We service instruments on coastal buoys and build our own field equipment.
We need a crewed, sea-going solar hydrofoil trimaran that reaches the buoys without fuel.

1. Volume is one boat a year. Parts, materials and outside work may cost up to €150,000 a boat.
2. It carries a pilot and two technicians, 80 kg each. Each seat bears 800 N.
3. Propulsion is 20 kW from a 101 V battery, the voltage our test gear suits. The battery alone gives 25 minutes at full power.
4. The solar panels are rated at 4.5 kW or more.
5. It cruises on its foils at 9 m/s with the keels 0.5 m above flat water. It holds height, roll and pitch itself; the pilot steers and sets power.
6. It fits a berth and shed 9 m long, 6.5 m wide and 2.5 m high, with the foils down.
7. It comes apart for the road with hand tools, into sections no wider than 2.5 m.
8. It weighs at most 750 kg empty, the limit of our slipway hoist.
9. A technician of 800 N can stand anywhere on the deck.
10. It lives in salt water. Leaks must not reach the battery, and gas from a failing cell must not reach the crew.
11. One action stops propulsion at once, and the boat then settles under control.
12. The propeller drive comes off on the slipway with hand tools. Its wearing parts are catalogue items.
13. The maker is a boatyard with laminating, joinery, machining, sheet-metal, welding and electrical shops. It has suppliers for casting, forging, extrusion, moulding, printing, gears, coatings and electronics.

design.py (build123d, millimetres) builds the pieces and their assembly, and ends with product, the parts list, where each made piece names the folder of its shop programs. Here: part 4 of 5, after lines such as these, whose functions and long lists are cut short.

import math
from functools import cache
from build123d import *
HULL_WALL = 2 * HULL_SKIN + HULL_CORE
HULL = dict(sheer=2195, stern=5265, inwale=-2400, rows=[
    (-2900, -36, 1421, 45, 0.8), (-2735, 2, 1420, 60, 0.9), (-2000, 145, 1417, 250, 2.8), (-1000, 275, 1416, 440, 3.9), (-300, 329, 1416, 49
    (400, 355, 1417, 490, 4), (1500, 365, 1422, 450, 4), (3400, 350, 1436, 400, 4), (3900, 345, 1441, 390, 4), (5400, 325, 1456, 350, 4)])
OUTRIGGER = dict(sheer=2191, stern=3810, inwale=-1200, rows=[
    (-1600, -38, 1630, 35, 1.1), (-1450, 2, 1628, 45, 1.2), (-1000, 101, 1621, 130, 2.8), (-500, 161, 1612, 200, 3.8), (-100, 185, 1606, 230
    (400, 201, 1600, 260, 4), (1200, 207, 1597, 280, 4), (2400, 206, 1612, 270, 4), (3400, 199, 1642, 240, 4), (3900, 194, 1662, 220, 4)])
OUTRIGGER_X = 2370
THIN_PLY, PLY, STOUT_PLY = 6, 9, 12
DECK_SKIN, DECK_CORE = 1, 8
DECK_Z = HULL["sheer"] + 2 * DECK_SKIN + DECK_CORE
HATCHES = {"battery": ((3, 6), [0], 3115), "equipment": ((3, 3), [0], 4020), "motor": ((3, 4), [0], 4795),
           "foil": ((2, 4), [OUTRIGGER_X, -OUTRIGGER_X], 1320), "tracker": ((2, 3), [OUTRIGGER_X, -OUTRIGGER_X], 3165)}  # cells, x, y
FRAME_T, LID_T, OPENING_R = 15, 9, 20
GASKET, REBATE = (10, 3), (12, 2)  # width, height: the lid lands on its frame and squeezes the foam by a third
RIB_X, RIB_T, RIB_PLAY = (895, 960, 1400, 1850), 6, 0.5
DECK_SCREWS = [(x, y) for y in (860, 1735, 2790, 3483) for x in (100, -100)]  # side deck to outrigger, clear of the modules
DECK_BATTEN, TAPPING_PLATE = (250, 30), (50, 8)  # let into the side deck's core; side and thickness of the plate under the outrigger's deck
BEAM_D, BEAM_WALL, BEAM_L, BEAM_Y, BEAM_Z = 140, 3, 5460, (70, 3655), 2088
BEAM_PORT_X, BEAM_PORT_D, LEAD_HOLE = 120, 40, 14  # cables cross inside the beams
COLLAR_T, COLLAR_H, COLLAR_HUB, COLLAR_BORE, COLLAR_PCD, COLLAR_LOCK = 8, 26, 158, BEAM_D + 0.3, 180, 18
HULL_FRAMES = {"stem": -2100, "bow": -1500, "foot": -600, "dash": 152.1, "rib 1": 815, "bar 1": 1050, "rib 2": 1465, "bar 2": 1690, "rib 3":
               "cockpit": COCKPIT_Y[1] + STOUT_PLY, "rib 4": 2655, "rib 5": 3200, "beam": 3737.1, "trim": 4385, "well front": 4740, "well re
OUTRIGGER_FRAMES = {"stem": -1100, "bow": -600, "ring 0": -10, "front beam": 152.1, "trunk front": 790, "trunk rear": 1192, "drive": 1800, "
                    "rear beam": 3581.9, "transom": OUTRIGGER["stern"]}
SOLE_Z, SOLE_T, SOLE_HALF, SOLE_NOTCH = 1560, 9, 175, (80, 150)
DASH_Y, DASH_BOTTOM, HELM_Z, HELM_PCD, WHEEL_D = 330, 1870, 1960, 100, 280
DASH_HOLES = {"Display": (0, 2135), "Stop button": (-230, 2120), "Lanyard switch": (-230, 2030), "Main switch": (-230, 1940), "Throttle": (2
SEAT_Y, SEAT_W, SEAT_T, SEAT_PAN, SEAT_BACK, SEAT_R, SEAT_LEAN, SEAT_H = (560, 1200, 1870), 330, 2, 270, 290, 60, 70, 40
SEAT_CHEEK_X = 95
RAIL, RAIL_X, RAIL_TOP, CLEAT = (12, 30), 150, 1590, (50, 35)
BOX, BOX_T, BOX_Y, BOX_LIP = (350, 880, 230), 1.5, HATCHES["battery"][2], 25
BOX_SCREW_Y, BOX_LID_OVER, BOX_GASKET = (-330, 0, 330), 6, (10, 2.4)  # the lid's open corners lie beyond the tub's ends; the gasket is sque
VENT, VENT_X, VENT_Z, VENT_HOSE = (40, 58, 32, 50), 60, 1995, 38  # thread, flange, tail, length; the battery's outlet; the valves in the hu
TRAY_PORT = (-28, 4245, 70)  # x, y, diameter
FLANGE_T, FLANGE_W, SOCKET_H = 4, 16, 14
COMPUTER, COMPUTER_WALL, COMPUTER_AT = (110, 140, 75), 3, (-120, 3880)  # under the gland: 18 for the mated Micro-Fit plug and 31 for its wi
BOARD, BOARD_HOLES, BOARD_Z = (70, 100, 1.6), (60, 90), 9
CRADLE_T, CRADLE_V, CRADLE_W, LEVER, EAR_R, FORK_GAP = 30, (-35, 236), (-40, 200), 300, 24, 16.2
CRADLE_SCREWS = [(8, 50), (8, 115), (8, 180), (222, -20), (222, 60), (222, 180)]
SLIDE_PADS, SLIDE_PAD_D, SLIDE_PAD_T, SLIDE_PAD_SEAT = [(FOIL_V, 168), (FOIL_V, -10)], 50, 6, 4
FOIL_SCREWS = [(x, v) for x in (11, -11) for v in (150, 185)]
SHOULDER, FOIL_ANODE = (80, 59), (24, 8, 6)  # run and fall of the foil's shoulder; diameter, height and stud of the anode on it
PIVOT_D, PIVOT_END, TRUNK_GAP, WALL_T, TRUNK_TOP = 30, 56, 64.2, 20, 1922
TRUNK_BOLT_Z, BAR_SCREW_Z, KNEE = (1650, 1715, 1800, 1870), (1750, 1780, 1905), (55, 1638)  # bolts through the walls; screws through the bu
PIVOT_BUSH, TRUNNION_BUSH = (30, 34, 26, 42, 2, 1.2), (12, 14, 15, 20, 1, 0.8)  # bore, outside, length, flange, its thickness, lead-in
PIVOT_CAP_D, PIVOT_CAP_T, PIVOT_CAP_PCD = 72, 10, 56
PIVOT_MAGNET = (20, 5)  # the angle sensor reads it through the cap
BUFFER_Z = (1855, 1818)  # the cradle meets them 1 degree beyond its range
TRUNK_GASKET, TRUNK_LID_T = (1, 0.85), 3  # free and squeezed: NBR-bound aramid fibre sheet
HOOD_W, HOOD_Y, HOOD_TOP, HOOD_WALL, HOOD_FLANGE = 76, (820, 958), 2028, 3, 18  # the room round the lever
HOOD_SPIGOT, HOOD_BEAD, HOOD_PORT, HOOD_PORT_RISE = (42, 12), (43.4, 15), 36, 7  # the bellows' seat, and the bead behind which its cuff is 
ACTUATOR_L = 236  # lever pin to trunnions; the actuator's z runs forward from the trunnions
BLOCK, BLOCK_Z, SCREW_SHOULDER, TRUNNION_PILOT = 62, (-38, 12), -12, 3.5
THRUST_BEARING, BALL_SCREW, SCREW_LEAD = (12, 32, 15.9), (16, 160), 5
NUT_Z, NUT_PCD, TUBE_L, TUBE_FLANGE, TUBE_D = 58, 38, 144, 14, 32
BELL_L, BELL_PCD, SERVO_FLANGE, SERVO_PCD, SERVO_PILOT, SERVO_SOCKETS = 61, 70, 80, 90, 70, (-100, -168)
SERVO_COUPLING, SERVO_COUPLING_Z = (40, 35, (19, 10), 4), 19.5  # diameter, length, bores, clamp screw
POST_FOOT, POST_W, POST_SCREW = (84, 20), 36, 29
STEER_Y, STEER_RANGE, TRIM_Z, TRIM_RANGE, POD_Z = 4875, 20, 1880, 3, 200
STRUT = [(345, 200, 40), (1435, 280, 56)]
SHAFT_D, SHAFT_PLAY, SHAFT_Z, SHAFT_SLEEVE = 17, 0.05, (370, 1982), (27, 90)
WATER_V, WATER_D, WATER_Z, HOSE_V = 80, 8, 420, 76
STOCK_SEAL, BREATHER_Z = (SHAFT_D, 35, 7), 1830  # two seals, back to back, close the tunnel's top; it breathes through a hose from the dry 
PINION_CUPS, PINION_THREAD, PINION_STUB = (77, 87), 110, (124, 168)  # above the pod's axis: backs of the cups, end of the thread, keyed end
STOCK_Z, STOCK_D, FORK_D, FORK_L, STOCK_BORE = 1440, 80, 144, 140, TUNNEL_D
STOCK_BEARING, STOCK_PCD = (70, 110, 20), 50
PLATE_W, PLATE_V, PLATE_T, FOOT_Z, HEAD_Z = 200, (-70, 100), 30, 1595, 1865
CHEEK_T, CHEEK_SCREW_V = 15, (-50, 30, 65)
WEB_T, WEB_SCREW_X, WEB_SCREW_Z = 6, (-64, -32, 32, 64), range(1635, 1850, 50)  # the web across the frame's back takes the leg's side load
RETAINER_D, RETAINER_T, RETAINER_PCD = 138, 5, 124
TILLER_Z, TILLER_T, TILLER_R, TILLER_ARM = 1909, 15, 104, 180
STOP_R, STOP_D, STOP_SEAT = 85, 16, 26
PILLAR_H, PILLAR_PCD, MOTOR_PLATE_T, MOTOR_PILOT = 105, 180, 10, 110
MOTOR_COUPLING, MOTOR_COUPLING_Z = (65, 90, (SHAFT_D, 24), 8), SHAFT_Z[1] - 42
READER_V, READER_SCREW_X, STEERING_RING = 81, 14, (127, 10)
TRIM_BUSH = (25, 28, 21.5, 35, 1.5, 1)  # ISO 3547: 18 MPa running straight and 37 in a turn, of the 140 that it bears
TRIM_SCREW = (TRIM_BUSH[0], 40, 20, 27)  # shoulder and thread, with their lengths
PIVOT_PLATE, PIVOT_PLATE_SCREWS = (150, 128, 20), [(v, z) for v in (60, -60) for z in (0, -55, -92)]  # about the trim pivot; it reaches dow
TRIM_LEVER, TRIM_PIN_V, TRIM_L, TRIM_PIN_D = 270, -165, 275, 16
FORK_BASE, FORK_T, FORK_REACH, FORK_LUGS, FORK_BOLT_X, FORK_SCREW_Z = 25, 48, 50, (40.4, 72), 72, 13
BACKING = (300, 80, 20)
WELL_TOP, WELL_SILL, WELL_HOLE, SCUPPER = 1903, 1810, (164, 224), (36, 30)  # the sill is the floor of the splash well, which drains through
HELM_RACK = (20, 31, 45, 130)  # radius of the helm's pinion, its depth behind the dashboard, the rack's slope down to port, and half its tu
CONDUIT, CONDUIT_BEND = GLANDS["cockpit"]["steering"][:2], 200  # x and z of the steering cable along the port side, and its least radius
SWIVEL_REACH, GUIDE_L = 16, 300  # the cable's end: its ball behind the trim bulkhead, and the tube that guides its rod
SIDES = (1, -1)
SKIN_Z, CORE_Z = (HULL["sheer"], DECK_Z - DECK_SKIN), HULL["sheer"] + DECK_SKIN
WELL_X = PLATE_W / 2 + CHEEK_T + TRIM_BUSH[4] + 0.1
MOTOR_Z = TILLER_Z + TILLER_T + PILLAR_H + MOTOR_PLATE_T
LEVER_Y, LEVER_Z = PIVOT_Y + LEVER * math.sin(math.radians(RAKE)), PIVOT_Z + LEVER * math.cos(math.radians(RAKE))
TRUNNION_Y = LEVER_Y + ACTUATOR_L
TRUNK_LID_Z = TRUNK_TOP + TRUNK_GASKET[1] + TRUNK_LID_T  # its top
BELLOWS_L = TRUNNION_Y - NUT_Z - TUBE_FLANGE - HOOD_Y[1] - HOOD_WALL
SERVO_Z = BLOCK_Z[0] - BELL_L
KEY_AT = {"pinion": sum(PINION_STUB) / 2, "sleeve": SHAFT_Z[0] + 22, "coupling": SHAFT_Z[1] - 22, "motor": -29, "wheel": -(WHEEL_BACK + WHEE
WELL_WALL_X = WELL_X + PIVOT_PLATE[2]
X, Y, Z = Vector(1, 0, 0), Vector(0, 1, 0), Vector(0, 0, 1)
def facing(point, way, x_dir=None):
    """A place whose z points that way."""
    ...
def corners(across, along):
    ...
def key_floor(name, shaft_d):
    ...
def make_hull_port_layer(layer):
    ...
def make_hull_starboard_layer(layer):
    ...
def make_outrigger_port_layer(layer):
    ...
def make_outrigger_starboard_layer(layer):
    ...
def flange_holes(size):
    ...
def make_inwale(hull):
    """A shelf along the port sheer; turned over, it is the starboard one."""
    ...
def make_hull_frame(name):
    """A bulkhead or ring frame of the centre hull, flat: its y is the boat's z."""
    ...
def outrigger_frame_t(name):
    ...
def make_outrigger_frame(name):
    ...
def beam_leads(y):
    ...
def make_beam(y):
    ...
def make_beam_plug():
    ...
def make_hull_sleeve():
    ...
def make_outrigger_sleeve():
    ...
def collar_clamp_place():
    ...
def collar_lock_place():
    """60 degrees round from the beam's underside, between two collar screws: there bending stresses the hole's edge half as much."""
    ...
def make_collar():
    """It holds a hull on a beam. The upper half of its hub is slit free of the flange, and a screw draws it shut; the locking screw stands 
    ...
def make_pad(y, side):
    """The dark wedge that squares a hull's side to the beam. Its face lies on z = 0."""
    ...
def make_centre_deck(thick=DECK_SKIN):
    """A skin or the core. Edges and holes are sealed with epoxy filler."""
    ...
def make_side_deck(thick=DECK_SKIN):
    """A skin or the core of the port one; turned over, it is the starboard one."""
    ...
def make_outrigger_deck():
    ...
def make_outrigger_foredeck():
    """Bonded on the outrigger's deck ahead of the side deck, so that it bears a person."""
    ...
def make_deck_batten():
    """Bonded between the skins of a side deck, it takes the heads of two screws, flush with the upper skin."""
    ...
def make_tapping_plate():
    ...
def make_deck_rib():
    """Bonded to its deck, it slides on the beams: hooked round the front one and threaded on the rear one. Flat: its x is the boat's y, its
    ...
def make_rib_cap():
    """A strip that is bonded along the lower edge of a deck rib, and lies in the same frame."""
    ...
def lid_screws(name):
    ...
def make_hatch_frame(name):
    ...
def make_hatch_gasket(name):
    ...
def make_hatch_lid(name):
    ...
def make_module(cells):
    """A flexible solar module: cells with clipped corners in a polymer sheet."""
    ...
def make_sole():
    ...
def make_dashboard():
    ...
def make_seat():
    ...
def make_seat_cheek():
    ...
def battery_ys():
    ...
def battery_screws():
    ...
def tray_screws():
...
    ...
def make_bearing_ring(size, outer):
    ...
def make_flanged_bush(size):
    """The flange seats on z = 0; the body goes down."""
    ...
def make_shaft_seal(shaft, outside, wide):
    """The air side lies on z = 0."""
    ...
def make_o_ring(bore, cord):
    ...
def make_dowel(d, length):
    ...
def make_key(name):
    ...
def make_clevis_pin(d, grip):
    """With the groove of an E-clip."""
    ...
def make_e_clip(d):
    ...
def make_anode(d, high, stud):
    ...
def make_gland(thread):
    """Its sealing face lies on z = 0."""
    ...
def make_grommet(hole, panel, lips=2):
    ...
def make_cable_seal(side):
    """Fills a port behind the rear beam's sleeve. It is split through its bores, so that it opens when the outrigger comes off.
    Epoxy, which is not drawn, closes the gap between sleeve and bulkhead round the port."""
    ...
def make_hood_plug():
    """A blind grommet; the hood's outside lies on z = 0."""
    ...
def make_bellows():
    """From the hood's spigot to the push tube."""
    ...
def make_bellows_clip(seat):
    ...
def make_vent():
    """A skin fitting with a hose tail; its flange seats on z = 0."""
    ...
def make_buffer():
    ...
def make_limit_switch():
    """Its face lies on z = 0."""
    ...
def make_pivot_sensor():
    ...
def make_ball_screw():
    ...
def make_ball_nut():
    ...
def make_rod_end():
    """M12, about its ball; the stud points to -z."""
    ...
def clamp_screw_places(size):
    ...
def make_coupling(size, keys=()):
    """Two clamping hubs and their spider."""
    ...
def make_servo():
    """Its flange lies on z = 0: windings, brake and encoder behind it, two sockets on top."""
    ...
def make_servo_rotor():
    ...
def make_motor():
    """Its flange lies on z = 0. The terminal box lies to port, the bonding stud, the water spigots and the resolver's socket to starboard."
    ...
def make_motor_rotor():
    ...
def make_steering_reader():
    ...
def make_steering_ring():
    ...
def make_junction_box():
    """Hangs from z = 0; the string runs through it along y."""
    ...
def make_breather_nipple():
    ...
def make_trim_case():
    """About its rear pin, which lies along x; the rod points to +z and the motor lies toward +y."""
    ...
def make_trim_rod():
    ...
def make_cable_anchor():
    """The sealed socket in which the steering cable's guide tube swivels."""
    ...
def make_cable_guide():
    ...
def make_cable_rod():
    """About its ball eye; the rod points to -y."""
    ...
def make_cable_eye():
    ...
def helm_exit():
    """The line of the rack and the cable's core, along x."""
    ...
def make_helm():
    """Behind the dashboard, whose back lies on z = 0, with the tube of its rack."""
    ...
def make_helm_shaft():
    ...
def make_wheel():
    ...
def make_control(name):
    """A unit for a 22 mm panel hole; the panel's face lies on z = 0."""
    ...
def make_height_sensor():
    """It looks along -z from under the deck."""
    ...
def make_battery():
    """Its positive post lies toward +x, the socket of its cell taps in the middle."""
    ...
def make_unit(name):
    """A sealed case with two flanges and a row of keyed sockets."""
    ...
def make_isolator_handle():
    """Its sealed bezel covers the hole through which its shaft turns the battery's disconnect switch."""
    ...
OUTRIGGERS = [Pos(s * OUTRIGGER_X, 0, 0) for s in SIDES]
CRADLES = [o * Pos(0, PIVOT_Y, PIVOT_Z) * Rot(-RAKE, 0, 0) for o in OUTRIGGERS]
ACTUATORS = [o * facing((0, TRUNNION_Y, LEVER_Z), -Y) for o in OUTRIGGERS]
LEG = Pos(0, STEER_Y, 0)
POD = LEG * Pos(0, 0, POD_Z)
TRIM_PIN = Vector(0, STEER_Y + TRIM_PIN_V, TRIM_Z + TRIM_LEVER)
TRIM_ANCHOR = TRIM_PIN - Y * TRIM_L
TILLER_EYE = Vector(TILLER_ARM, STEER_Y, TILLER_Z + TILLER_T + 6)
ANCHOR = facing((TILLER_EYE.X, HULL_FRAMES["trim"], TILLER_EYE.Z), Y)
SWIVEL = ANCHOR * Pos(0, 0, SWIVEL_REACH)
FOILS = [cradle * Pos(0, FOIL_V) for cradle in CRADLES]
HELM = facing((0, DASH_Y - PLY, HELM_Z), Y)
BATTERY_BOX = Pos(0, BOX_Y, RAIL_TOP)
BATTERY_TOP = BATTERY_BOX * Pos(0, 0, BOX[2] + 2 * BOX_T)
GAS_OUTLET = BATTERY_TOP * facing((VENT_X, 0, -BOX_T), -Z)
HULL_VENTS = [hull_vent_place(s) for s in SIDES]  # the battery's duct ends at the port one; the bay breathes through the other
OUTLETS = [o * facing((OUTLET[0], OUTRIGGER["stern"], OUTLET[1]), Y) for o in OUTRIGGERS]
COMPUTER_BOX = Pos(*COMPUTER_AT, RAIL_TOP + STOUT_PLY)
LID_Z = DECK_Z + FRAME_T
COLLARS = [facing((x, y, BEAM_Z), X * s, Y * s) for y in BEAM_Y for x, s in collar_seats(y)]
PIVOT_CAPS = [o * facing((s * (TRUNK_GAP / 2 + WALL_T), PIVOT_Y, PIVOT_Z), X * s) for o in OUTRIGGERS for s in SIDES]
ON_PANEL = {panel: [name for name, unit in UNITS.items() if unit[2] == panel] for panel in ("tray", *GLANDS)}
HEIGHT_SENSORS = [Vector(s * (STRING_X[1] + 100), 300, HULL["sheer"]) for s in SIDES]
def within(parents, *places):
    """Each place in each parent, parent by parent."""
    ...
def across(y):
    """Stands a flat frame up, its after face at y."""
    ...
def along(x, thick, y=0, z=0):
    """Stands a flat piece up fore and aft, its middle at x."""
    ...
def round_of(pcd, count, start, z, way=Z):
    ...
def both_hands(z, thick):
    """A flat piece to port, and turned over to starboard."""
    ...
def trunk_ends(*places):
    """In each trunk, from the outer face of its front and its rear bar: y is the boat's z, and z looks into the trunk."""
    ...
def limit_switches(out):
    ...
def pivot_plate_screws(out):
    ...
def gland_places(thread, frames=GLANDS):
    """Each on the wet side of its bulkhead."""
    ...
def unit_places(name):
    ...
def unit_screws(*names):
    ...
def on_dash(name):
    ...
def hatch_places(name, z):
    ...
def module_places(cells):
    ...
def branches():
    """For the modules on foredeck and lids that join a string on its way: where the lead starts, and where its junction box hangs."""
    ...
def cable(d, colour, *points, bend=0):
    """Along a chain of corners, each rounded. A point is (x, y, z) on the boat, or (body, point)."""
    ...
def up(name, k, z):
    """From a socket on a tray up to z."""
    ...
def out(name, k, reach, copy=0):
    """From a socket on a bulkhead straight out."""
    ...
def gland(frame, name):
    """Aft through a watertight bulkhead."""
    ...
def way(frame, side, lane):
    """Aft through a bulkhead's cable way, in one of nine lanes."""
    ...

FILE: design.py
def leg_cables():
    on = lambda body, x, v, z: (body, (x, STEER_Y + v, z))
    well, high = HULL_FRAMES["well front"], MOTOR_Z + 80
    rack, outlet = ((HELM * helm_exit() * Pos(x, 0)).position for x in (0, HELM_RACK[3]))
    (x, z), eye = CONDUIT, TILLER_EYE

    def aft(name, k, through):  # from the tray out through the trim bulkhead
        socket, turn = up(name, k, 1770)
        _, behind = gland("trim", through)
        return [socket, turn, (behind.X, socket.Y, behind.Z), behind + Y * 20]

    def to_motor(side, n, drop=0):  # the bight over the well's floor takes up the steering
        z = high + 30 * (n - 1)
        return [(side * 285, well - 190, z - 60), (side * 190, well - 60, z), on("leg", side * 190, 0, z - drop), on("leg", side * 103, 0, z - drop)]

    def to_actuator(dy):
        return [TRIM_ANCHOR + Vector(80, 150 - 2 * dy, -200), TRIM_ANCHOR + Vector(80, 100 - dy, -70), ("trim case", TRIM_ANCHOR + Vector(38, 100 - dy, -70))]

    return [
        *[cable(11, "orange", *aft("Motor controller", 10 - n, f"phase {n + 1}"), *to_motor(1, n)) for n in range(3)],
        cable(5, "green", *aft("Motor controller", 7, "resolver"), *to_motor(-1, 2)),
        cable(5, "green", *out("Battery manager", 4, 80), way("rib 4", -1, 4)[0], way("beam", -1, 4)[1], *gland("trim", "bond"), *to_motor(-1, 0, drop=30)),
        cable(6, "red", *aft("Converter", 3, "trim power"), *to_actuator(45)),
        cable(5, "grey", *aft("Signal hub", 11, "trim signals"), *to_actuator(32)),
        cable(5, "grey", on("trim frame", 17.5, READER_V - 5, HEAD_Z - 5), on("trim frame", 75, READER_V - 5, HEAD_Z - 5), on("trim frame", 75, 30, HEAD_Z - 22),
              (75, well - 100, HEAD_Z - 22), *aft("Signal hub", 12, "reader")[::-1]),
        # cooling water: strut, pump, controller, motor, and out into the well
        cable(10, "clear", on("leg", 0, WATER_V, STRUT[1][0] + 22), on("leg", 0, WATER_V, 1500), on("trim frame", 0, WATER_V, FOOT_Z - 10),
              on("trim frame", 0, HOSE_V, 1680), on("trim frame", -62, 50, 1760), on("trim frame", -62, -40, WELL_SILL + 20), (-62, well - 80, WELL_SILL + 20),
              *out("Cooling pump", 1, 100)[::-1]),
        cable(10, "clear", *out("Cooling pump", 2, 50), gland("trim", "water in")[1] + Y * 74, *aft("Motor controller", 5, "water in")[::-1]),
        cable(10, "clear", *aft("Motor controller", 6, "water out"), *to_motor(-1, 1)),
        cable(10, "clear", on("leg", -103, 0, high - 30), on("leg", -150, 0, high - 30), on("leg", -130, 100, high - 90), on("leg", -20, 120, high - 110), on("leg", 0, 120, TILLER_Z + 5)),
        # the gear oil's breather rises to an open end in the dry bay
        cable(9, "clear", on("leg", 0, -STOCK_D / 2 - 18, BREATHER_Z), on("leg", 0, -90, BREATHER_Z), (0, well - 40, BREATHER_Z), gland("trim", "breather")[1] + Y * 110, *gland("trim", "breather")[::-1]),
        # both bilge pumps discharge onto the well's floor
        cable(12, "clear", *out("Bilge pump", 0, 70), (TRAY_PORT[0], 4229, 1800), *gland("trim", "bay hose")),
        cable(12, "clear", *out("Cockpit pump", 1, 48), gland("cockpit", "bilge hose")[0] - Y * 62, gland("cockpit", "bilge hose")[1], (-200, 2480, 1720),
              way("rib 4", -1, 5)[0] - Y * 30, way("beam", -1, 5)[1], *gland("trim", "cockpit hose")),
        # the push-pull steering cable: wheel to port pulls the tiller forward, and the bow goes to port
        cable(9, "black", ("wheel", rack), outlet, (x, rack.Y, z), (x, HULL_FRAMES["beam"] + 110, z), (eye.X, 4200, eye.Z), SWIVEL.position,
              ("cable rod", eye - Y * (GUIDE_L + 75)), bend=CONDUIT_BEND)]


# ======== Assembly

COUNT = {}


def copies(name, piece, places):
    COUNT[name] = len(places)
    return [place * piece for place in places]


if __name__ == "__main__":
    assembly = Compound(children=[
        # -- hulls
        *copies("Hull port skin", make_hull_port_layer("skin"), [Pos()]),  # Hull port skin
        *copies("Hull port core", make_hull_port_layer("core"), [Pos()]),  # Hull port core
        *copies("Hull port lining", make_hull_port_layer("lining"), [Pos()]),  # Hull port lining
        *copies("Hull starboard skin", make_hull_starboard_layer("skin"), [Pos()]),  # Hull starboard skin
        *copies("Hull starboard core", make_hull_starboard_layer("core"), [Pos()]),  # Hull starboard core
        *copies("Hull starboard lining", make_hull_starboard_layer("lining"), [Pos()]),  # Hull starboard lining
        *copies("Outrigger port skin", make_outrigger_port_layer("skin"), OUTRIGGERS),  # Outrigger port skin
        *copies("Outrigger port core", make_outrigger_port_layer("core"), OUTRIGGERS),  # Outrigger port core
        *copies("Outrigger port lining", make_outrigger_port_layer("lining"), OUTRIGGERS),  # Outrigger port lining
        *copies("Outrigger starboard skin", make_outrigger_starboard_layer("skin"), OUTRIGGERS),  # Outrigger starboard skin
        *copies("Outrigger starboard core", make_outrigger_starboard_layer("core"), OUTRIGGERS),  # Outrigger starboard core
        *copies("Outrigger starboard lining", make_outrigger_starboard_layer("lining"), OUTRIGGERS),  # Outrigger starboard lining
        *copies("Stem bulkhead", make_hull_frame("stem"), [across(HULL_FRAMES["stem"])]),  # Stem bulkhead
        *copies("Bow bulkhead", make_hull_frame("bow"), [across(HULL_FRAMES["bow"])]),  # Bow bulkhead
        *copies("Foot bulkhead", make_hull_frame("foot"), [across(HULL_FRAMES["foot"])]),  # Foot bulkhead
        *copies("Dash frame", make_hull_frame("dash"), [across(HULL_FRAMES["dash"])]),  # Dash frame
        *copies("Front rib", make_hull_frame("rib 1"), [across(HULL_FRAMES["rib 1"])]),  # Front rib
        *copies("Front bar frame", make_hull_frame("bar 1"), [across(HULL_FRAMES["bar 1"])]),  # Front bar frame
        *copies("Middle rib", make_hull_frame("rib 2"), [across(HULL_FRAMES["rib 2"])]),  # Middle rib
        *copies("Rear bar frame", make_hull_frame("bar 2"), [across(HULL_FRAMES["bar 2"])]),  # Rear bar frame
        *copies("Rear rib", make_hull_frame("rib 3"), [across(HULL_FRAMES["rib 3"])]),  # Rear rib
        *copies("Cockpit bulkhead", make_hull_frame("cockpit"), [across(HULL_FRAMES["cockpit"])]),  # Cockpit bulkhead
        *copies("Battery front rib", make_hull_frame("rib 4"), [across(HULL_FRAMES["rib 4"])]),  # Battery front rib
        *copies("Battery middle rib", make_hull_frame("rib 5"), [across(HULL_FRAMES["rib 5"])]),  # Battery middle rib
        *copies("Beam bulkhead", make_hull_frame("beam"), [across(HULL_FRAMES["beam"])]),  # Beam bulkhead
        *copies("Trim bulkhead", make_hull_frame("trim"), [across(HULL_FRAMES["trim"])]),  # Trim bulkhead
        *copies("Well front bulkhead", make_hull_frame("well front"), [across(HULL_FRAMES["well front"])]),  # Well front bulkhead
        *copies("Well rear bulkhead", make_hull_frame("well rear"), [across(HULL_FRAMES["well rear"])]),  # Well rear bulkhead
        *copies("Transom", make_hull_frame("transom"), [across(HULL_FRAMES["transom"])]),  # Transom
        *copies("Outrigger bow bulkhead", make_outrigger_frame("bow"), within(OUTRIGGERS, across(OUTRIGGER_FRAMES["bow"]))),  # Outrigger bow bulkhead
        *copies("Outrigger stem bulkhead", make_outrigger_frame("stem"), within(OUTRIGGERS, across(OUTRIGGER_FRAMES["stem"]))),  # Outrigger stem bulkhead
        *copies("Outrigger bow ring", make_outrigger_frame("ring 0"), within(OUTRIGGERS, across(OUTRIGGER_FRAMES["ring 0"]))),  # Outrigger bow ring
        *copies("Outrigger front bulkhead", make_outrigger_frame("front beam"), within(OUTRIGGERS, across(OUTRIGGER_FRAMES["front beam"]))),  # Outrigger front bulkhead
        *copies("Trunk front bulkhead", make_outrigger_frame("trunk front"), within(OUTRIGGERS, across(OUTRIGGER_FRAMES["trunk front"]))),  # Trunk front bulkhead
        *copies("Trunk rear bulkhead", make_outrigger_frame("trunk rear"), within(OUTRIGGERS, across(OUTRIGGER_FRAMES["trunk rear"]))),  # Trunk rear bulkhead
        *copies("Outrigger middle bulkhead", make_outrigger_frame("drive"), within(OUTRIGGERS, across(OUTRIGGER_FRAMES["drive"]))),  # Outrigger middle bulkhead
        *copies("Outrigger front ring", make_outrigger_frame("ring 1"), within(OUTRIGGERS, across(OUTRIGGER_FRAMES["ring 1"]))),  # Outrigger front ring
        *copies("Outrigger rear ring", make_outrigger_frame("ring 2"), within(OUTRIGGERS, across(OUTRIGGER_FRAMES["ring 2"]))),  # Outrigger rear ring
        *copies("Outrigger rear bulkhead", make_outrigger_frame("rear beam"), within(OUTRIGGERS, across(OUTRIGGER_FRAMES["rear beam"]))),  # Outrigger rear bulkhead
        *copies("Outrigger transom", make_outrigger_frame("transom"), within(OUTRIGGERS, across(OUTRIGGER_FRAMES["transom"]))),  # Outrigger transom
        *copies("Hull inwale", make_inwale(HULL), both_hands(HULL["sheer"] - PLY, PLY)),  # Hull inwale
        *copies("Outrigger inwale", make_inwale(OUTRIGGER), within(OUTRIGGERS, *both_hands(OUTRIGGER["sheer"] - PLY, PLY))),  # Outrigger inwale
        # -- beams
        *copies("Front beam", make_beam(BEAM_Y[0]), [Pos(0, BEAM_Y[0], BEAM_Z)]),  # Front beam
        *copies("Rear beam", make_beam(BEAM_Y[1]), [Pos(0, BEAM_Y[1], BEAM_Z)]),  # Rear beam
        *copies("Beam plug", make_beam_plug(), [facing((s * BEAM_L / 2, y, BEAM_Z), -X * s) for y in BEAM_Y for s in SIDES]),  # Beam plug
        *copies("Lead grommet", make_grommet(LEAD_HOLE, PLY, lips=1), [facing((s * x, y + BEAM_D / 2 - PLY, BEAM_Z), Y) for y in BEAM_Y for x in beam_leads(y) for s in SIDES]),  # Lead grommet
        *copies("Hull sleeve", make_hull_sleeve(), [Pos(0, y, BEAM_Z) for y in BEAM_Y]),  # Hull sleeve
        *copies("Outrigger sleeve", make_outrigger_sleeve(), within(OUTRIGGERS, *[(0, y, BEAM_Z) for y in BEAM_Y])),  # Outrigger sleeve
        *copies("Front port pad", make_pad(BEAM_Y[0], 1), COLLARS[0:6:2]),  # Front port pad
        *copies("Front starboard pad", make_pad(BEAM_Y[0], -1), COLLARS[1:6:2]),  # Front starboard pad
        *copies("Rear port pad", make_pad(BEAM_Y[1], 1), COLLARS[6:12:2]),  # Rear port pad
        *copies("Rear starboard pad", make_pad(BEAM_Y[1], -1), COLLARS[7:12:2]),  # Rear starboard pad
        *copies("Collar", make_collar(), COLLARS),  # Collar
        *copies("Collar screw", make_cap_screw(8, 25), within(COLLARS, *round_of(COLLAR_PCD, 6, 0, COLLAR_T))),  # Collar screw
        *copies("Collar lock screw", make_set_screw(8, 16), within(COLLARS, collar_lock_place())),  # Collar lock screw
        *copies("Collar clamp screw", make_cap_screw(8, 30), within(COLLARS, collar_clamp_place())),  # Collar clamp screw
        *copies("Beam grommet", make_grommet(BEAM_PORT_D, PLY, lips=1), [facing((s * BEAM_PORT_X, HULL_FRAMES["dash"] - PLY, BEAM_Z), Y) for s in SIDES]),  # Beam grommet
        *copies("Port cable seal", make_cable_seal(1), [facing((BEAM_PORT_X, HULL_FRAMES["beam"] - PLY, BEAM_Z), Y)]),  # Port cable seal
        *copies("Starboard cable seal", make_cable_seal(-1), [facing((-BEAM_PORT_X, HULL_FRAMES["beam"] - PLY, BEAM_Z), Y)]),  # Starboard cable seal
        *copies("Outrigger grommet", make_grommet(BEAM_PORT_D, STOUT_PLY, lips=1), within(OUTRIGGERS, facing((0, OUTRIGGER_FRAMES["rear beam"], BEAM_Z), -Y))),  # Outrigger grommet
        # -- deck
        *copies("Deck rib", make_deck_rib(), [along(s * x, RIB_T) for s in SIDES for x in RIB_X]),  # Deck rib
        *copies("Rib cap", make_rib_cap(), [along(s * x, 0) for s in SIDES for x in RIB_X]),  # Rib cap
        *copies("Centre deck", make_centre_deck(), [Pos(0, 0, z) for z in SKIN_Z]),  # Centre deck
        *copies("Centre deck core", make_centre_deck(DECK_CORE), [Pos(0, 0, CORE_Z)]),  # Centre deck core
        *copies("Side deck", make_side_deck(), [place for z in SKIN_Z for place in both_hands(z, DECK_SKIN)]),  # Side deck
        *copies("Side deck core", make_side_deck(DECK_CORE), both_hands(CORE_Z, DECK_CORE)),  # Side deck core
        *copies("Port outrigger deck", make_outrigger_deck(), [Pos(OUTRIGGER_X, 0, OUTRIGGER["sheer"])]),  # Port outrigger deck
        *copies("Starboard outrigger deck", make_outrigger_deck(), [Pos(-OUTRIGGER_X, 0, OUTRIGGER["sheer"])]),  # Starboard outrigger deck
        *copies("Outrigger foredeck", make_outrigger_foredeck(), within(OUTRIGGERS, (0, 0, HULL["sheer"]))),  # Outrigger foredeck
        *copies("Tapping plate", make_tapping_plate(), within(OUTRIGGERS, *[(x, y, OUTRIGGER["sheer"] - TAPPING_PLATE[1]) for x, y in DECK_SCREWS])),  # Tapping plate
        *copies("Deck batten", make_deck_batten(), within(OUTRIGGERS, *[(0, y, CORE_Z) for _, y in DECK_SCREWS[::2]])),  # Deck batten
        *copies("Deck screw", make_countersunk_screw(6, 25), within(OUTRIGGERS, *[(x, y, DECK_Z) for x, y in DECK_SCREWS])),  # Deck screw
        *copies("Battery hatch frame", make_hatch_frame("battery"), hatch_places("battery", DECK_Z)),  # Battery hatch frame
        *copies("Battery hatch gasket", make_hatch_gasket("battery"), hatch_places("battery", LID_Z - REBATE[1])),  # Battery hatch gasket
        *copies("Battery hatch lid", make_hatch_lid("battery"), hatch_places("battery", LID_Z)),  # Battery hatch lid
        *copies("Equipment hatch frame", make_hatch_frame("equipment"), hatch_places("equipment", DECK_Z)),  # Equipment hatch frame
        *copies("Equipment hatch gasket", make_hatch_gasket("equipment"), hatch_places("equipment", LID_Z - REBATE[1])),  # Equipment hatch gasket
        *copies("Equipment hatch lid", make_hatch_lid("equipment"), hatch_places("equipment", LID_Z)),  # Equipment hatch lid
        *copies("Motor hatch frame", make_hatch_frame("motor"), hatch_places("motor", DECK_Z)),  # Motor hatch frame
        *copies("Motor hatch gasket", make_hatch_gasket("motor"), hatch_places("motor", LID_Z - REBATE[1])),  # Motor hatch gasket
        *copies("Motor hatch lid", make_hatch_lid("motor"), hatch_places("motor", LID_Z)),  # Motor hatch lid
        *copies("Foil hatch frame", make_hatch_frame("foil"), hatch_places("foil", HULL["sheer"])),  # Foil hatch frame
        *copies("Foil hatch gasket", make_hatch_gasket("foil"), hatch_places("foil", LID_Z - REBATE[1])),  # Foil hatch gasket
        *copies("Foil hatch lid", make_hatch_lid("foil"), hatch_places("foil", LID_Z)),  # Foil hatch lid
        *copies("Tracker hatch frame", make_hatch_frame("tracker"), hatch_places("tracker", HULL["sheer"])),  # Tracker hatch frame
        *copies("Tracker hatch gasket", make_hatch_gasket("tracker"), hatch_places("tracker", LID_Z - REBATE[1])),  # Tracker hatch gasket
        *copies("Tracker hatch lid", make_hatch_lid("tracker"), hatch_places("tracker", LID_Z)),  # Tracker hatch lid
        *copies("Hatch screw", make_countersunk_screw(5, 20), [place * Pos(x, y) for name in HATCHES for place in hatch_places(name, LID_Z + LID_T) for x, y in lid_screws(name)]),  # Hatch screw
        *copies("Solar module 1 x 5", make_module((1, 5)), module_places((1, 5))),  # Solar module 1 x 5
        *copies("Solar module 1 x 6", make_module((1, 6)), module_places((1, 6))),  # Solar module 1 x 6
        *copies("Solar module 2 x 3", make_module((2, 3)), module_places((2, 3))),  # Solar module 2 x 3
        *copies("Solar module 2 x 4", make_module((2, 4)), module_places((2, 4))),  # Solar module 2 x 4
        *copies("Solar module 2 x 5", make_module((2, 5)), module_places((2, 5))),  # Solar module 2 x 5
        *copies("Solar module 2 x 6", make_module((2, 6)), module_places((2, 6))),  # Solar module 2 x 6
        *copies("Solar module 3 x 3", make_module((3, 3)), module_places((3, 3))),  # Solar module 3 x 3
        *copies("Solar module 3 x 4", make_module((3, 4)), module_places((3, 4))),  # Solar module 3 x 4
        *copies("Solar module 3 x 6", make_module((3, 6)), module_places((3, 6))),  # Solar module 3 x 6
        *copies("Solar module 4 x 5", make_module((4, 5)), module_places((4, 5))),  # Solar module 4 x 5
        *copies("Solar module 4 x 6", make_module((4, 6)), module_places((4, 6))),  # Solar module 4 x 6
        *copies("Solar module 6 x 5", make_module((6, 5)), module_places((6, 5))),  # Solar module 6 x 5
        *copies("Solar module 6 x 6", make_module((6, 6)), module_places((6, 6))),  # Solar module 6 x 6
        *copies("Junction box", make_junction_box(), [Pos(*box) for _, box in branches()]),  # Junction box
        *copies("Height sensor", make_height_sensor(), [Pos(p) for p in HEIGHT_SENSORS]),  # Height sensor
        # -- cockpit
        *copies("Sole", make_sole(), [Pos(0, 0, SOLE_Z)]),  # Sole
        *copies("Dashboard", make_dashboard(), [across(DASH_Y)]),  # Dashboard
        *copies("Seat", make_seat(), [Pos(0, y, SOLE_Z + SOLE_T) for y in SEAT_Y]),  # Seat
        *copies("Seat cheek", make_seat_cheek(), [along(s * SEAT_CHEEK_X, PLY, y, SOLE_Z + SOLE_T) for y in SEAT_Y for s in SIDES]),  # Seat cheek
        *copies("Helm", make_helm(), [HELM]),  # Helm
        *copies("Helm shaft", make_helm_shaft(), [HELM]),  # Helm shaft
        *copies("Helm screw", make_cap_screw(6, 20), within([HELM], *round_of(HELM_PCD, 4, 45, PLY))),  # Helm screw
        *copies("Wheel", make_wheel(), [HELM * Pos(0, 0, 60)]),  # Wheel
        *copies("Wheel nut", make_nut(12, 18, 10.8, 3.6), [HELM * Pos(0, 0, 85)]),  # Wheel nut
        *copies("Display", make_control("Display"), [on_dash("Display")]),  # Display
        *copies("Stop button", make_control("Stop button"), [on_dash("Stop button")]),  # Stop button
        *copies("Lanyard switch", make_control("Lanyard switch"), [on_dash("Lanyard switch")]),  # Lanyard switch
        *copies("Main switch", make_control("Main switch"), [on_dash("Main switch")]),  # Main switch
        *copies("Throttle", make_control("Throttle"), [on_dash("Throttle")]),  # Throttle
        *copies("Control nut", make_nut(22, 28, 6), within(map(on_dash, DASH_HOLES), facing((0, 0, -PLY), -Z))),  # Control nut
        # -- battery and electrics
        *copies("Floor rail", make_floor_rail(), [Pos(s * RAIL_X, 0, RAIL_TOP) for s in SIDES]),  # Floor rail
        *copies("Rail cleat", make_rail_cleat(), [facing((s * RAIL_X, HULL_FRAMES["trim"] - STOUT_PLY, RAIL_TOP - RAIL[1] - CLEAT[1] / 2), -Y) for s in SIDES]),  # Rail cleat
        *copies("Small gland", make_gland(16), gland_places(16)),  # Small gland
        *copies("Small gland nut", make_nut(16, 22, 5), within(gland_places(16), facing((0, 0, -STOUT_PLY), -Z))),  # Small gland nut
        *copies("Large gland", make_gland(20), gland_places(20)),  # Large gland
        *copies("Large gland nut", make_nut(20, 26, 5), within(gland_places(20), facing((0, 0, -STOUT_PLY), -Z))),  # Large gland nut
        *copies("Battery box", make_battery_box(), [BATTERY_BOX]),  # Battery box
        *copies("Battery box end", make_battery_box_end(), [BATTERY_BOX * facing((0, s * BOX[1] / 2, 0), -Y * s, X * s) for s in SIDES]),  # Battery box end
        *copies("Battery lid", make_battery_lid(), [BATTERY_BOX * facing((0, 0, BOX[2] + 2 * BOX_T), -Z)]),  # Battery lid
        *copies("Battery module", make_battery(), [BATTERY_BOX * Pos(0, y, BOX_T) * Rot(0, 0, 180 * (k % 2)) for k, y in enumerate(battery_ys())]),  # Battery module
        *copies("Battery screw", make_cap_screw(5, 12), [BATTERY_BOX * Pos(x, y, BOX_T + FLANGE_T) for x, y in battery_screws()]),  # Battery screw
        *copies("Battery lid screw", make_tapping_screw(4.2, 9.5), within([BATTERY_TOP], *box_screw_places(box_lid_size()[0], 9 - BOX_LIP))),  # Battery lid screw
        *copies("Battery gasket", make_battery_gasket(), [BATTERY_TOP * Pos(0, 0, -BOX_T - BOX_GASKET[1])]),  # Battery gasket
        *copies("Battery gland", make_gland(20), within([BATTERY_TOP], *box_glands(20))),  # Battery gland
        *copies("Battery gland nut", make_nut(20, 26, 5), [BATTERY_TOP * facing((x, y, -BOX_T), -Z) for x, y in box_glands(20)]),  # Battery gland nut
        *copies("Tap gland", make_gland(16), within([BATTERY_TOP], *box_glands(16))),  # Tap gland
        *copies("Tap gland nut", make_nut(16, 22, 5), [BATTERY_TOP * facing((x, y, -BOX_T), -Z) for x, y in box_glands(16)]),  # Tap gland nut
        *copies("Gas outlet", make_vent(), [GAS_OUTLET]),  # Gas outlet
        *copies("Hull vent", make_vent(), HULL_VENTS),  # Hull vent
        *copies("Vent nut", make_nut(VENT[0], 48, 7), [GAS_OUTLET * facing((0, 0, -BOX_T), -Z), *within(HULL_VENTS, facing((0, 0, -HULL_WALL), -Z))]),  # Vent nut
        *copies("Drive tray", make_tray(), [Pos(0, 0, RAIL_TOP)]),  # Drive tray
        *copies("Tray screw", make_cap_screw(5, 20), [Pos(x, y, RAIL_TOP + STOUT_PLY) for x, y in tray_screws()]),  # Tray screw
        *copies("Main fuse", make_unit("Main fuse"), unit_places("Main fuse")),  # Main fuse
        *copies("Isolator handle", make_isolator_handle(), unit_places("Isolator handle")),  # Isolator handle
        *copies("Contactor", make_unit("Contactor"), unit_places("Contactor")),  # Contactor
        *copies("Battery manager", make_unit("Battery manager"), unit_places("Battery manager")),  # Battery manager
        *copies("Inertial unit", make_unit("Inertial unit"), unit_places("Inertial unit")),  # Inertial unit
        *copies("Centre tracker", make_unit("Centre tracker"), unit_places("Centre tracker")),  # Centre tracker
        *copies("Motor controller", make_unit("Motor controller"), unit_places("Motor controller")),  # Motor controller
        *copies("Converter", make_unit("Converter"), unit_places("Converter")),  # Converter
        *copies("Backup battery", make_unit("Backup battery"), unit_places("Backup battery")),  # Backup battery
        *copies("Cooling pump", make_unit("Cooling pump"), unit_places("Cooling pump")),  # Cooling pump
        *copies("Bilge pump", make_unit("Bilge pump"), unit_places("Bilge pump")),  # Bilge pump
        *copies("Cockpit pump", make_unit("Cockpit pump"), unit_places("Cockpit pump")),  # Cockpit pump
        *copies("Signal hub", make_unit("Signal hub"), unit_places("Signal hub")),  # Signal hub
        *copies("Servo drive", make_unit("Servo drive"), unit_places("Servo drive")),  # Servo drive
        *copies("Outrigger tracker", make_unit("Outrigger tracker"), unit_places("Outrigger tracker")),  # Outrigger tracker
        *copies("Outrigger pump", make_unit("Outrigger pump"), unit_places("Outrigger pump")),  # Outrigger pump
        *copies("Unit screw", make_tapping_screw(4.2, 13), unit_screws(*ON_PANEL["tray"]) + [COMPUTER_BOX * Pos(x, y, FLANGE_T) for x, y in flange_holes(COMPUTER)]),  # Unit screw
        *copies("Pump screw", make_tapping_screw(4.2, 13), unit_screws(*ON_PANEL["trim"])),  # Pump screw
        *copies("Switchgear screw", make_tapping_screw(4.2, 13), unit_screws(*ON_PANEL["cockpit"])),  # Switchgear screw
        *copies("Servo drive screw", make_tapping_screw(4.2, 13), unit_screws("Servo drive")),  # Servo drive screw
        *copies("Outrigger tracker screw", make_tapping_screw(4.2, 13), unit_screws("Outrigger tracker")),  # Outrigger tracker screw
        *copies("Outrigger pump screw", make_tapping_screw(4.2, 13), unit_screws("Outrigger pump")),  # Outrigger pump screw

        *copies("Computer box", make_computer_box(), [COMPUTER_BOX]),  # Computer box
        *copies("Computer lid", make_computer_lid(), [COMPUTER_BOX * Pos(0, 0, COMPUTER[2])]),  # Computer lid
        *copies("Flight board", make_flight_board(), [COMPUTER_BOX * Pos(0, 0, BOARD_Z)]),  # Flight board
        *copies("Board screw", make_tapping_screw(2.9, 8), [COMPUTER_BOX * Pos(x, y, BOARD_Z + BOARD[2]) for x, y in corners(*BOARD_HOLES)]),  # Board screw
        *copies("Computer screw", make_tapping_screw(2.9, 9.5), [COMPUTER_BOX * Pos(x, y, COMPUTER[2] + COMPUTER_WALL) for x, y in computer_posts()]),  # Computer screw
        *copies("Computer gland", make_gland(20), [COMPUTER_BOX * Pos(0, 0, COMPUTER[2] + COMPUTER_WALL)]),  # Computer gland
        *copies("Computer gland nut", make_nut(20, 26, 5), [COMPUTER_BOX * facing((0, 0, COMPUTER[2]), -Z)]),  # Computer gland nut
        # -- front foils and their trunks
        *copies("Port foil strut", make_port_foil_strut(), FOILS[:1]),  # Port foil strut
        *copies("Port foil wing", make_port_foil_wing(), FOILS[:1]),  # Port foil wing
        *copies("Starboard foil strut", make_starboard_foil_strut(), FOILS[1:]),  # Starboard foil strut
        *copies("Starboard foil wing", make_starboard_foil_wing(), FOILS[1:]),  # Starboard foil wing
        *copies("Foil anode", make_anode(*FOIL_ANODE), within(FOILS, foil_anode_place())),  # Foil anode
        *copies("Cradle port half", make_cradle(1), CRADLES),  # Cradle port half
        *copies("Cradle starboard half", make_cradle(-1), CRADLES),  # Cradle starboard half
        *copies("Cradle screw", make_cap_screw(8, 45), within(CRADLES, *[facing((CRADLE_T - 9, v, w), X) for v, w in CRADLE_SCREWS])),  # Cradle screw
        *copies("Foil screw", make_cap_screw(8, 30), within(CRADLES, *[(x, v, CRADLE_W[1]) for x, v in FOIL_SCREWS])),  # Foil screw
        *copies("Slide pad", make_slide_pad(), within(CRADLES, *[facing((s * (CRADLE_T - SLIDE_PAD_SEAT), v, w), X * s) for v, w in SLIDE_PADS for s in SIDES])),  # Slide pad
        *copies("Pivot pin", make_pivot_pin(), within(CRADLES, *[facing((0, 0, 0), X * s, -Z) for s in SIDES])),  # Pivot pin
        *copies("Pivot set screw", make_set_screw(8, 20), within(CRADLES, *[facing((s * CRADLE_T / 2, 0, 2 - PIVOT_D / 2 - 20), -Z) for s in SIDES])),  # Pivot set screw
        *copies("Pivot magnet", make_dowel(*PIVOT_MAGNET), within(CRADLES, facing((PIVOT_END - PIVOT_MAGNET[1], 0, 0), X))),  # Pivot magnet
        *copies("Trunk port wall", make_trunk_wall(1), within(OUTRIGGERS, along((TRUNK_GAP + WALL_T) / 2, WALL_T))),  # Trunk port wall
        *copies("Trunk starboard wall", make_trunk_wall(-1), within(OUTRIGGERS, along(-(TRUNK_GAP + WALL_T) / 2, WALL_T))),  # Trunk starboard wall
        *copies("Trunk front bar", make_trunk_bar(0), trunk_ends(Pos())[::2]),  # Trunk front bar
        *copies("Trunk rear bar", make_trunk_bar(1), trunk_ends(Pos())[1::2]),  # Trunk rear bar
        *copies("Trunk bolt", make_countersunk_screw(8, 40), within(OUTRIGGERS, *[facing((s * (TRUNK_GAP / 2 + WALL_T), y, z), X * s) for y, z in trunk_bolts() for s in SIDES])),  # Trunk bolt
        *copies("Trunk knee", make_trunk_knee(), trunk_ends(Pos(TRUNK_GAP / 2 + WALL_T, 0, 0), Pos(-TRUNK_GAP / 2 - WALL_T, 0, STOUT_PLY) * Rot(0, 180, 0))),  # Trunk knee
        *copies("Bar washer", make_ring(8.4, 24, 2), trunk_ends(*[facing((0, z, -STOUT_PLY), -Z) for z in BAR_SCREW_Z])),  # Bar washer
        *copies("Bar screw", make_cap_screw(8, 25), trunk_ends(*[facing((0, z, -STOUT_PLY - 2), -Z) for z in BAR_SCREW_Z])),  # Bar screw
        *copies("Pivot bush", make_flanged_bush(PIVOT_BUSH), within(PIVOT_CAPS, facing((0, 0, -WALL_T), -Z))),  # Pivot bush
        *copies("Pivot O-ring", make_o_ring(34, 2), within(PIVOT_CAPS, (0, 0, 0.8))),  # Pivot O-ring
        *copies("Pivot cap", make_pivot_cap(), PIVOT_CAPS),  # Pivot cap
        *copies("Pivot sensor", make_pivot_sensor(), within(PIVOT_CAPS[::2], (0, 0, PIVOT_CAP_T))),  # Pivot sensor
        *copies("Pivot screw", make_cap_screw(5, 20), within(PIVOT_CAPS[1::2], *round_of(PIVOT_CAP_PCD, 4, 45, PIVOT_CAP_T))),  # Pivot screw
        *copies("Sensor screw", make_cap_screw(5, 25), within(PIVOT_CAPS[::2], *round_of(PIVOT_CAP_PCD, 4, 45, PIVOT_CAP_T + 4))),  # Sensor screw
        *copies("Buffer", make_buffer(), [end * Pos(0, z, WALL_T) for end, z in zip(trunk_ends(Pos()), 2 * BUFFER_Z)]),  # Buffer
        *copies("Limit switch", make_limit_switch(), limit_switches(0)),  # Limit switch
        *copies("Switch nut", make_nut(12, 18, 6), limit_switches(WALL_T)),  # Switch nut
        *copies("Trunk gasket", make_trunk_lid(TRUNK_GASKET[0]), within(OUTRIGGERS, (0, 0, TRUNK_TOP))),  # Trunk gasket
        *copies("Trunk lid", make_trunk_lid(), within(OUTRIGGERS, (0, 0, TRUNK_LID_Z - TRUNK_LID_T))),  # Trunk lid
        *copies("Trunk hood", make_trunk_hood(), OUTRIGGERS),  # Trunk hood
        *copies("Trunk lid screw", make_cap_screw(4, 16), within(OUTRIGGERS, *[(x, y, TRUNK_LID_Z + FLANGE_T * (y < HOOD_Y[1] + HOOD_FLANGE)) for x, y in trunk_screws()])),  # Trunk lid screw
        *copies("Hood plug", make_hood_plug(), within(OUTRIGGERS, *hood_ports())),  # Hood plug
        *copies("Bellows", make_bellows(), within(OUTRIGGERS, hood_spigot())),  # Bellows
        *copies("Hood clip", make_bellows_clip(HOOD_SPIGOT[0]), within(OUTRIGGERS, hood_spigot() * Pos(0, 0, HOOD_SPIGOT[1] / 2))),  # Hood clip
        *copies("Tube clip", make_bellows_clip(TUBE_D), within(OUTRIGGERS, hood_spigot() * Pos(0, 0, BELLOWS_L - HOOD_SPIGOT[1] / 2))),  # Tube clip
        *copies("Outlet gland", make_gland(20), OUTLETS),  # Outlet gland
        *copies("Outlet gland nut", make_nut(20, 26, 5), within(OUTLETS, facing((0, 0, -outrigger_frame_t("transom")), -Z))),  # Outlet gland nut
        # -- rake actuators
        *copies("Actuator post", make_actuator_post(), within(OUTRIGGERS, *[along(s * (TRUNK_GAP + WALL_T) / 2, WALL_T, TRUNNION_Y, LEVER_Z) for s in SIDES])),  # Actuator post
        *copies("Post screw", make_cap_screw(8, 45), within(OUTRIGGERS, *[(x, y, TRUNK_LID_Z + POST_FOOT[1]) for x, y in post_screws()])),  # Post screw
        *copies("Trunnion bush", make_flanged_bush(TRUNNION_BUSH), within(ACTUATORS, *[facing(X * s * TRUNK_GAP / 2, -X * s) for s in SIDES])),  # Trunnion bush
        *copies("Trunnion screw", make_shoulder_screw(12, 25, 10, 16), within(ACTUATORS, *[facing(X * s * (BLOCK / 2 - TRUNNION_PILOT), X * s) for s in SIDES])),  # Trunnion screw
        *copies("Bearing block", make_bearing_block(), ACTUATORS),  # Bearing block
        *copies("Screw bearing outer", make_bearing_ring(THRUST_BEARING, True), within(ACTUATORS, (0, 0, SCREW_SHOULDER - THRUST_BEARING[2]))),  # Screw bearing outer
        *copies("Screw bearing inner", make_bearing_ring(THRUST_BEARING, False), within(ACTUATORS, (0, 0, SCREW_SHOULDER - THRUST_BEARING[2]))),  # Screw bearing inner
        *copies("Ball screw", make_ball_screw(), ACTUATORS),  # Ball screw
        *copies("Ball nut", make_ball_nut(), within(ACTUATORS, (0, 0, NUT_Z))),  # Ball nut
        *copies("Screw locknut", make_nut(12, 18, 6, 2), within(ACTUATORS, facing((0, 0, SCREW_SHOULDER - THRUST_BEARING[2]), -Z))),  # Screw locknut
        *copies("Motor bell", make_motor_bell(), within(ACTUATORS, (0, 0, SERVO_Z))),  # Motor bell
        *copies("Bell screw", make_cap_screw(5, 60), within(ACTUATORS, *round_of(BELL_PCD, 4, 45, BLOCK_Z[1]))),  # Bell screw
        *copies("Servo coupling", make_coupling(SERVO_COUPLING), within(ACTUATORS, (0, 0, SERVO_Z + SERVO_COUPLING_Z))),  # Servo coupling
        *copies("Servo clamp screw", make_cap_screw(4, 16), within(within(ACTUATORS, (0, 0, SERVO_Z + SERVO_COUPLING_Z)), *clamp_screw_places(SERVO_COUPLING))),  # Servo clamp screw
        *copies("Servo", make_servo(), within(ACTUATORS, (0, 0, SERVO_Z))),  # Servo
        *copies("Servo rotor", make_servo_rotor(), within(ACTUATORS, (0, 0, SERVO_Z))),  # Servo rotor
        *copies("Servo screw", make_cap_screw(6, 20), within(ACTUATORS, *round_of(SERVO_PCD, 4, 45, SERVO_Z - 8, -Z))),  # Servo screw
        *copies("Push tube", make_push_tube(), within(ACTUATORS, (0, 0, NUT_Z))),  # Push tube
        *copies("Nut screw", make_cap_screw(5, 20), within(ACTUATORS, *round_of(NUT_PCD, 4, 45, NUT_Z - 10, -Z))),  # Nut screw
        *copies("Rod end", make_rod_end(), within(ACTUATORS, (0, 0, ACTUATOR_L))),  # Rod end
        *copies("Rod end nut", make_nut(12, 18, 6), within(ACTUATORS, (0, 0, NUT_Z + TUBE_L))),  # Rod end nut
        *copies("Lever pin", make_clevis_pin(12, 2 * CRADLE_T), within(OUTRIGGERS, facing((CRADLE_T, LEVER_Y, LEVER_Z), X))),  # Lever pin
        *copies("Lever clip", make_e_clip(12), within(OUTRIGGERS, facing((-CRADLE_T - 1.32, LEVER_Y, LEVER_Z), X, -Z))),  # Lever clip
        # -- steering frame and trim
        *copies("Well wall", make_well_wall(), [along(s * (WELL_WALL_X + STOUT_PLY / 2), STOUT_PLY) for s in SIDES]),  # Well wall
        *copies("Well floor", make_well_floor(), [Pos(0, 0, WELL_SILL - THIN_PLY)]),  # Well floor
        *copies("Pivot plate", make_pivot_plate(), [along(s * (WELL_X + WELL_WALL_X) / 2, PIVOT_PLATE[2], STEER_Y, TRIM_Z) for s in SIDES]),  # Pivot plate
        *copies("Pivot plate washer", make_ring(8.4, 24, 2), pivot_plate_screws(0)),  # Pivot plate washer
        *copies("Pivot plate screw", make_cap_screw(8, 30), pivot_plate_screws(2)),  # Pivot plate screw
        *copies("Trim bush", make_flanged_bush(TRIM_BUSH), [facing((s * WELL_X, STEER_Y, TRIM_Z), -X * s) for s in SIDES]),  # Trim bush
        *copies("Trim pivot screw", make_shoulder_screw(*TRIM_SCREW), [facing((s * PLATE_W / 2, STEER_Y, TRIM_Z), X * s) for s in SIDES]),  # Trim pivot screw
        *copies("Head plate", make_head_plate(), [LEG * Pos(0, 0, HEAD_Z)]),  # Head plate
        *copies("Foot plate", make_foot_plate(), [LEG * Pos(0, 0, FOOT_Z)]),  # Foot plate
        *copies("Foot bush", make_foot_bush(), [LEG * Pos(0, 0, FOOT_Z)]),  # Foot bush
        *copies("Port cheek", make_cheek(1), [along((PLATE_W + CHEEK_T) / 2, CHEEK_T, STEER_Y)]),  # Port cheek
        *copies("Starboard cheek", make_cheek(-1), [along(-(PLATE_W + CHEEK_T) / 2, CHEEK_T, STEER_Y)]),  # Starboard cheek
        *copies("Cheek screw", make_countersunk_screw(8, 30), [LEG * place for z in (FOOT_Z, HEAD_Z) for place in cheek_screw_places(z, PLATE_W / 2 + CHEEK_T)]),  # Cheek screw
        *copies("Frame web", make_frame_web(), [across(STEER_Y + PLATE_V[1] + WEB_T)]),  # Frame web
        *copies("Web screw", make_cap_screw(8, 20), [LEG * facing((x, PLATE_V[1] + WEB_T, z), Y) for x, z in web_screws()]),  # Web screw
        *copies("Trim fork", make_trim_fork(), [Pos(TRIM_PIN), Pos(TRIM_ANCHOR) * Rot(0, 0, 180)]),  # Trim fork
        *copies("Fork screw", make_cap_screw(10, 35), [LEG * facing((s * (PLATE_W / 2 + CHEEK_T), v, z), X * s) for v, z in fork_screw_spots() for s in SIDES]),  # Fork screw
        *copies("Backing plate", make_backing_plate(), [facing((0, HULL_FRAMES["trim"] - STOUT_PLY, TRIM_PIN.Z), -Y)]),  # Backing plate
        *copies("Fork bolt", make_cap_screw(12, 55), [facing((s * FORK_BOLT_X, HULL_FRAMES["trim"] - STOUT_PLY - BACKING[2], TRIM_PIN.Z), -Y) for s in SIDES]),  # Fork bolt
        *copies("Trim actuator", make_trim_case(), [facing(TRIM_ANCHOR, Y)]),  # Trim actuator
        *copies("Trim actuator rod", make_trim_rod(), [facing(TRIM_ANCHOR, Y)]),  # Trim actuator rod
        *copies("Trim pin", make_clevis_pin(TRIM_PIN_D, FORK_LUGS[1]), [facing(pin + X * FORK_LUGS[1] / 2, X) for pin in (TRIM_PIN, TRIM_ANCHOR)]),  # Trim pin
        *copies("Trim clip", make_e_clip(TRIM_PIN_D), [facing(pin - X * (FORK_LUGS[1] / 2 + 1.52), X, -Z) for pin in (TRIM_PIN, TRIM_ANCHOR)]),  # Trim clip
        *copies("Cable anchor", make_cable_anchor(), [ANCHOR]),  # Cable anchor
        *copies("Cable guide", make_cable_guide(), [SWIVEL]),  # Cable guide
        *copies("Cable rod", make_cable_rod(), [Pos(TILLER_EYE)]),  # Cable rod
        *copies("Anchor washer", make_ring(17, 30, 3), [ANCHOR * facing((0, 0, -STOUT_PLY), -Z)]),  # Anchor washer
        *copies("Anchor nut", make_nut(16, 24, 8), [ANCHOR * facing((0, 0, -STOUT_PLY - 3), -Z)]),  # Anchor nut
        *copies("Stop pin", make_dowel(STOP_D, 55), [LEG * Pos(0, STOP_R, HEAD_Z + PLATE_T - STOP_SEAT)]),  # Stop pin
        *copies("Steering reader", make_steering_reader(), [LEG * Pos(0, 0, HEAD_Z)]),  # Steering reader
        *copies("Steering ring", make_steering_ring(), [LEG * Pos(0, 0, HEAD_Z - 1 - STEERING_RING[1])]),  # Steering ring
        *copies("Ring set screw", make_set_screw(5, 20), [LEG * facing((0, 0.05 - STOCK_D / 2 - 20, HEAD_Z - 1 - STEERING_RING[1] / 2), -Y)]),  # Ring set screw
        *copies("Reader screw", make_cap_screw(3, 16), [LEG * facing((s * READER_SCREW_X, READER_V, HEAD_Z - 10), -Z) for s in SIDES]),  # Reader screw
        *copies("Stock bearing outer", make_bearing_ring(STOCK_BEARING, True), [LEG * Pos(0, 0, HEAD_Z + PLATE_T - STOCK_BEARING[2])]),  # Stock bearing outer
        *copies("Stock bearing inner", make_bearing_ring(STOCK_BEARING, False), [LEG * Pos(0, 0, HEAD_Z + PLATE_T - STOCK_BEARING[2])]),  # Stock bearing inner
        *copies("Retainer", make_retainer(), [LEG * Pos(0, 0, HEAD_Z + PLATE_T)]),  # Retainer
        *copies("Retainer screw", make_cap_screw(6, 16), within([LEG], *round_of(RETAINER_PCD, 4, 60, HEAD_Z + PLATE_T + RETAINER_T))),  # Retainer screw
        # -- leg and motor
        *copies("Stock", make_stock(), [LEG]),  # Stock
        *copies("Stock seal", make_shaft_seal(*STOCK_SEAL), [LEG * facing((0, 0, TILLER_Z - STOCK_SEAL[2] - 1), way) for way in (-Z, Z)]),  # Stock seal
        *copies("Breather nipple", make_breather_nipple(), [LEG * breather_place()]),  # Breather nipple
        *copies("Stock spacer", make_stock_spacer(), [LEG * Pos(0, 0, HEAD_Z + PLATE_T)]),  # Stock spacer
        *copies("Tiller", make_tiller(), [LEG * Pos(0, 0, TILLER_Z)]),  # Tiller
        *copies("Tiller screw", make_cap_screw(8, 30), within([LEG], *round_of(STOCK_PCD, 6, 30, TILLER_Z + TILLER_T))),  # Tiller screw
        *copies("Tiller dowel", make_dowel(6, 20), within([LEG], *round_of(STOCK_PCD, 2, 0, TILLER_Z - 10))),  # Tiller dowel
        *copies("Tiller pin", make_shoulder_screw(10, 12, 8, 13), [LEG * Pos(TILLER_ARM, 0, TILLER_Z + TILLER_T)]),  # Tiller pin
        *copies("Cable eye", make_cable_eye(), [Pos(TILLER_EYE)]),  # Cable eye
        *copies("Pillar", make_pillar(), within([LEG], *round_of(PILLAR_PCD, 4, 45, TILLER_Z + TILLER_T))),  # Pillar
        *copies("Motor plate", make_motor_plate(), [LEG * Pos(0, 0, MOTOR_Z - MOTOR_PLATE_T)]),  # Motor plate
        *copies("Motor", make_motor(), [LEG * Pos(0, 0, MOTOR_Z)]),  # Motor
        *copies("Motor rotor", make_motor_rotor(), [LEG * Pos(0, 0, MOTOR_Z)]),  # Motor rotor
        *copies("Motor screw", make_cap_screw(8, 140), within([LEG], *round_of(PILLAR_PCD, 4, 45, MOTOR_Z + 12))),  # Motor screw
        *copies("Motor coupling", make_coupling(MOTOR_COUPLING, ("coupling", "motor")), [LEG * Pos(0, 0, MOTOR_COUPLING_Z)]),  # Motor coupling
        *copies("Motor clamp screw", make_cap_screw(8, 25), within([LEG * Pos(0, 0, MOTOR_COUPLING_Z)], *clamp_screw_places(MOTOR_COUPLING))),  # Motor clamp screw
        *copies("Drive shaft", make_drive_shaft(), [LEG]),  # Drive shaft
        *copies("Coupling key", make_key("coupling"), [LEG * Pos(key_floor("coupling", SHAFT_D), 0, KEY_AT["coupling"])]),  # Coupling key
        *copies("Pinion key", make_key("pinion"), [POD * Pos(key_floor("pinion", SHAFT_D), 0, KEY_AT["pinion"])]),  # Pinion key
        *copies("Sleeve key", make_key("sleeve"), [LEG * Pos(key_floor("sleeve", SHAFT_D), 0, KEY_AT["sleeve"])]),  # Sleeve key
        *copies("Motor key", make_key("motor"), [LEG * Pos(key_floor("motor", 24), 0, MOTOR_Z + KEY_AT["motor"])]),  # Motor key
        *copies("Shaft sleeve", make_shaft_sleeve(), [POD * Pos(0, 0, PINION_STUB[0])]),  # Shaft sleeve
        *copies("Strut port half", make_strut_port_half(), [LEG]),  # Strut port half
        *copies("Strut starboard half", make_strut_starboard_half(), [LEG]),  # Strut starboard half
        *copies("Tang bolt", make_cap_screw(12, 90), within([LEG], *tang_bolt_places())),  # Tang bolt
        *copies("Liner", make_liner(), [LEG]),  # Liner
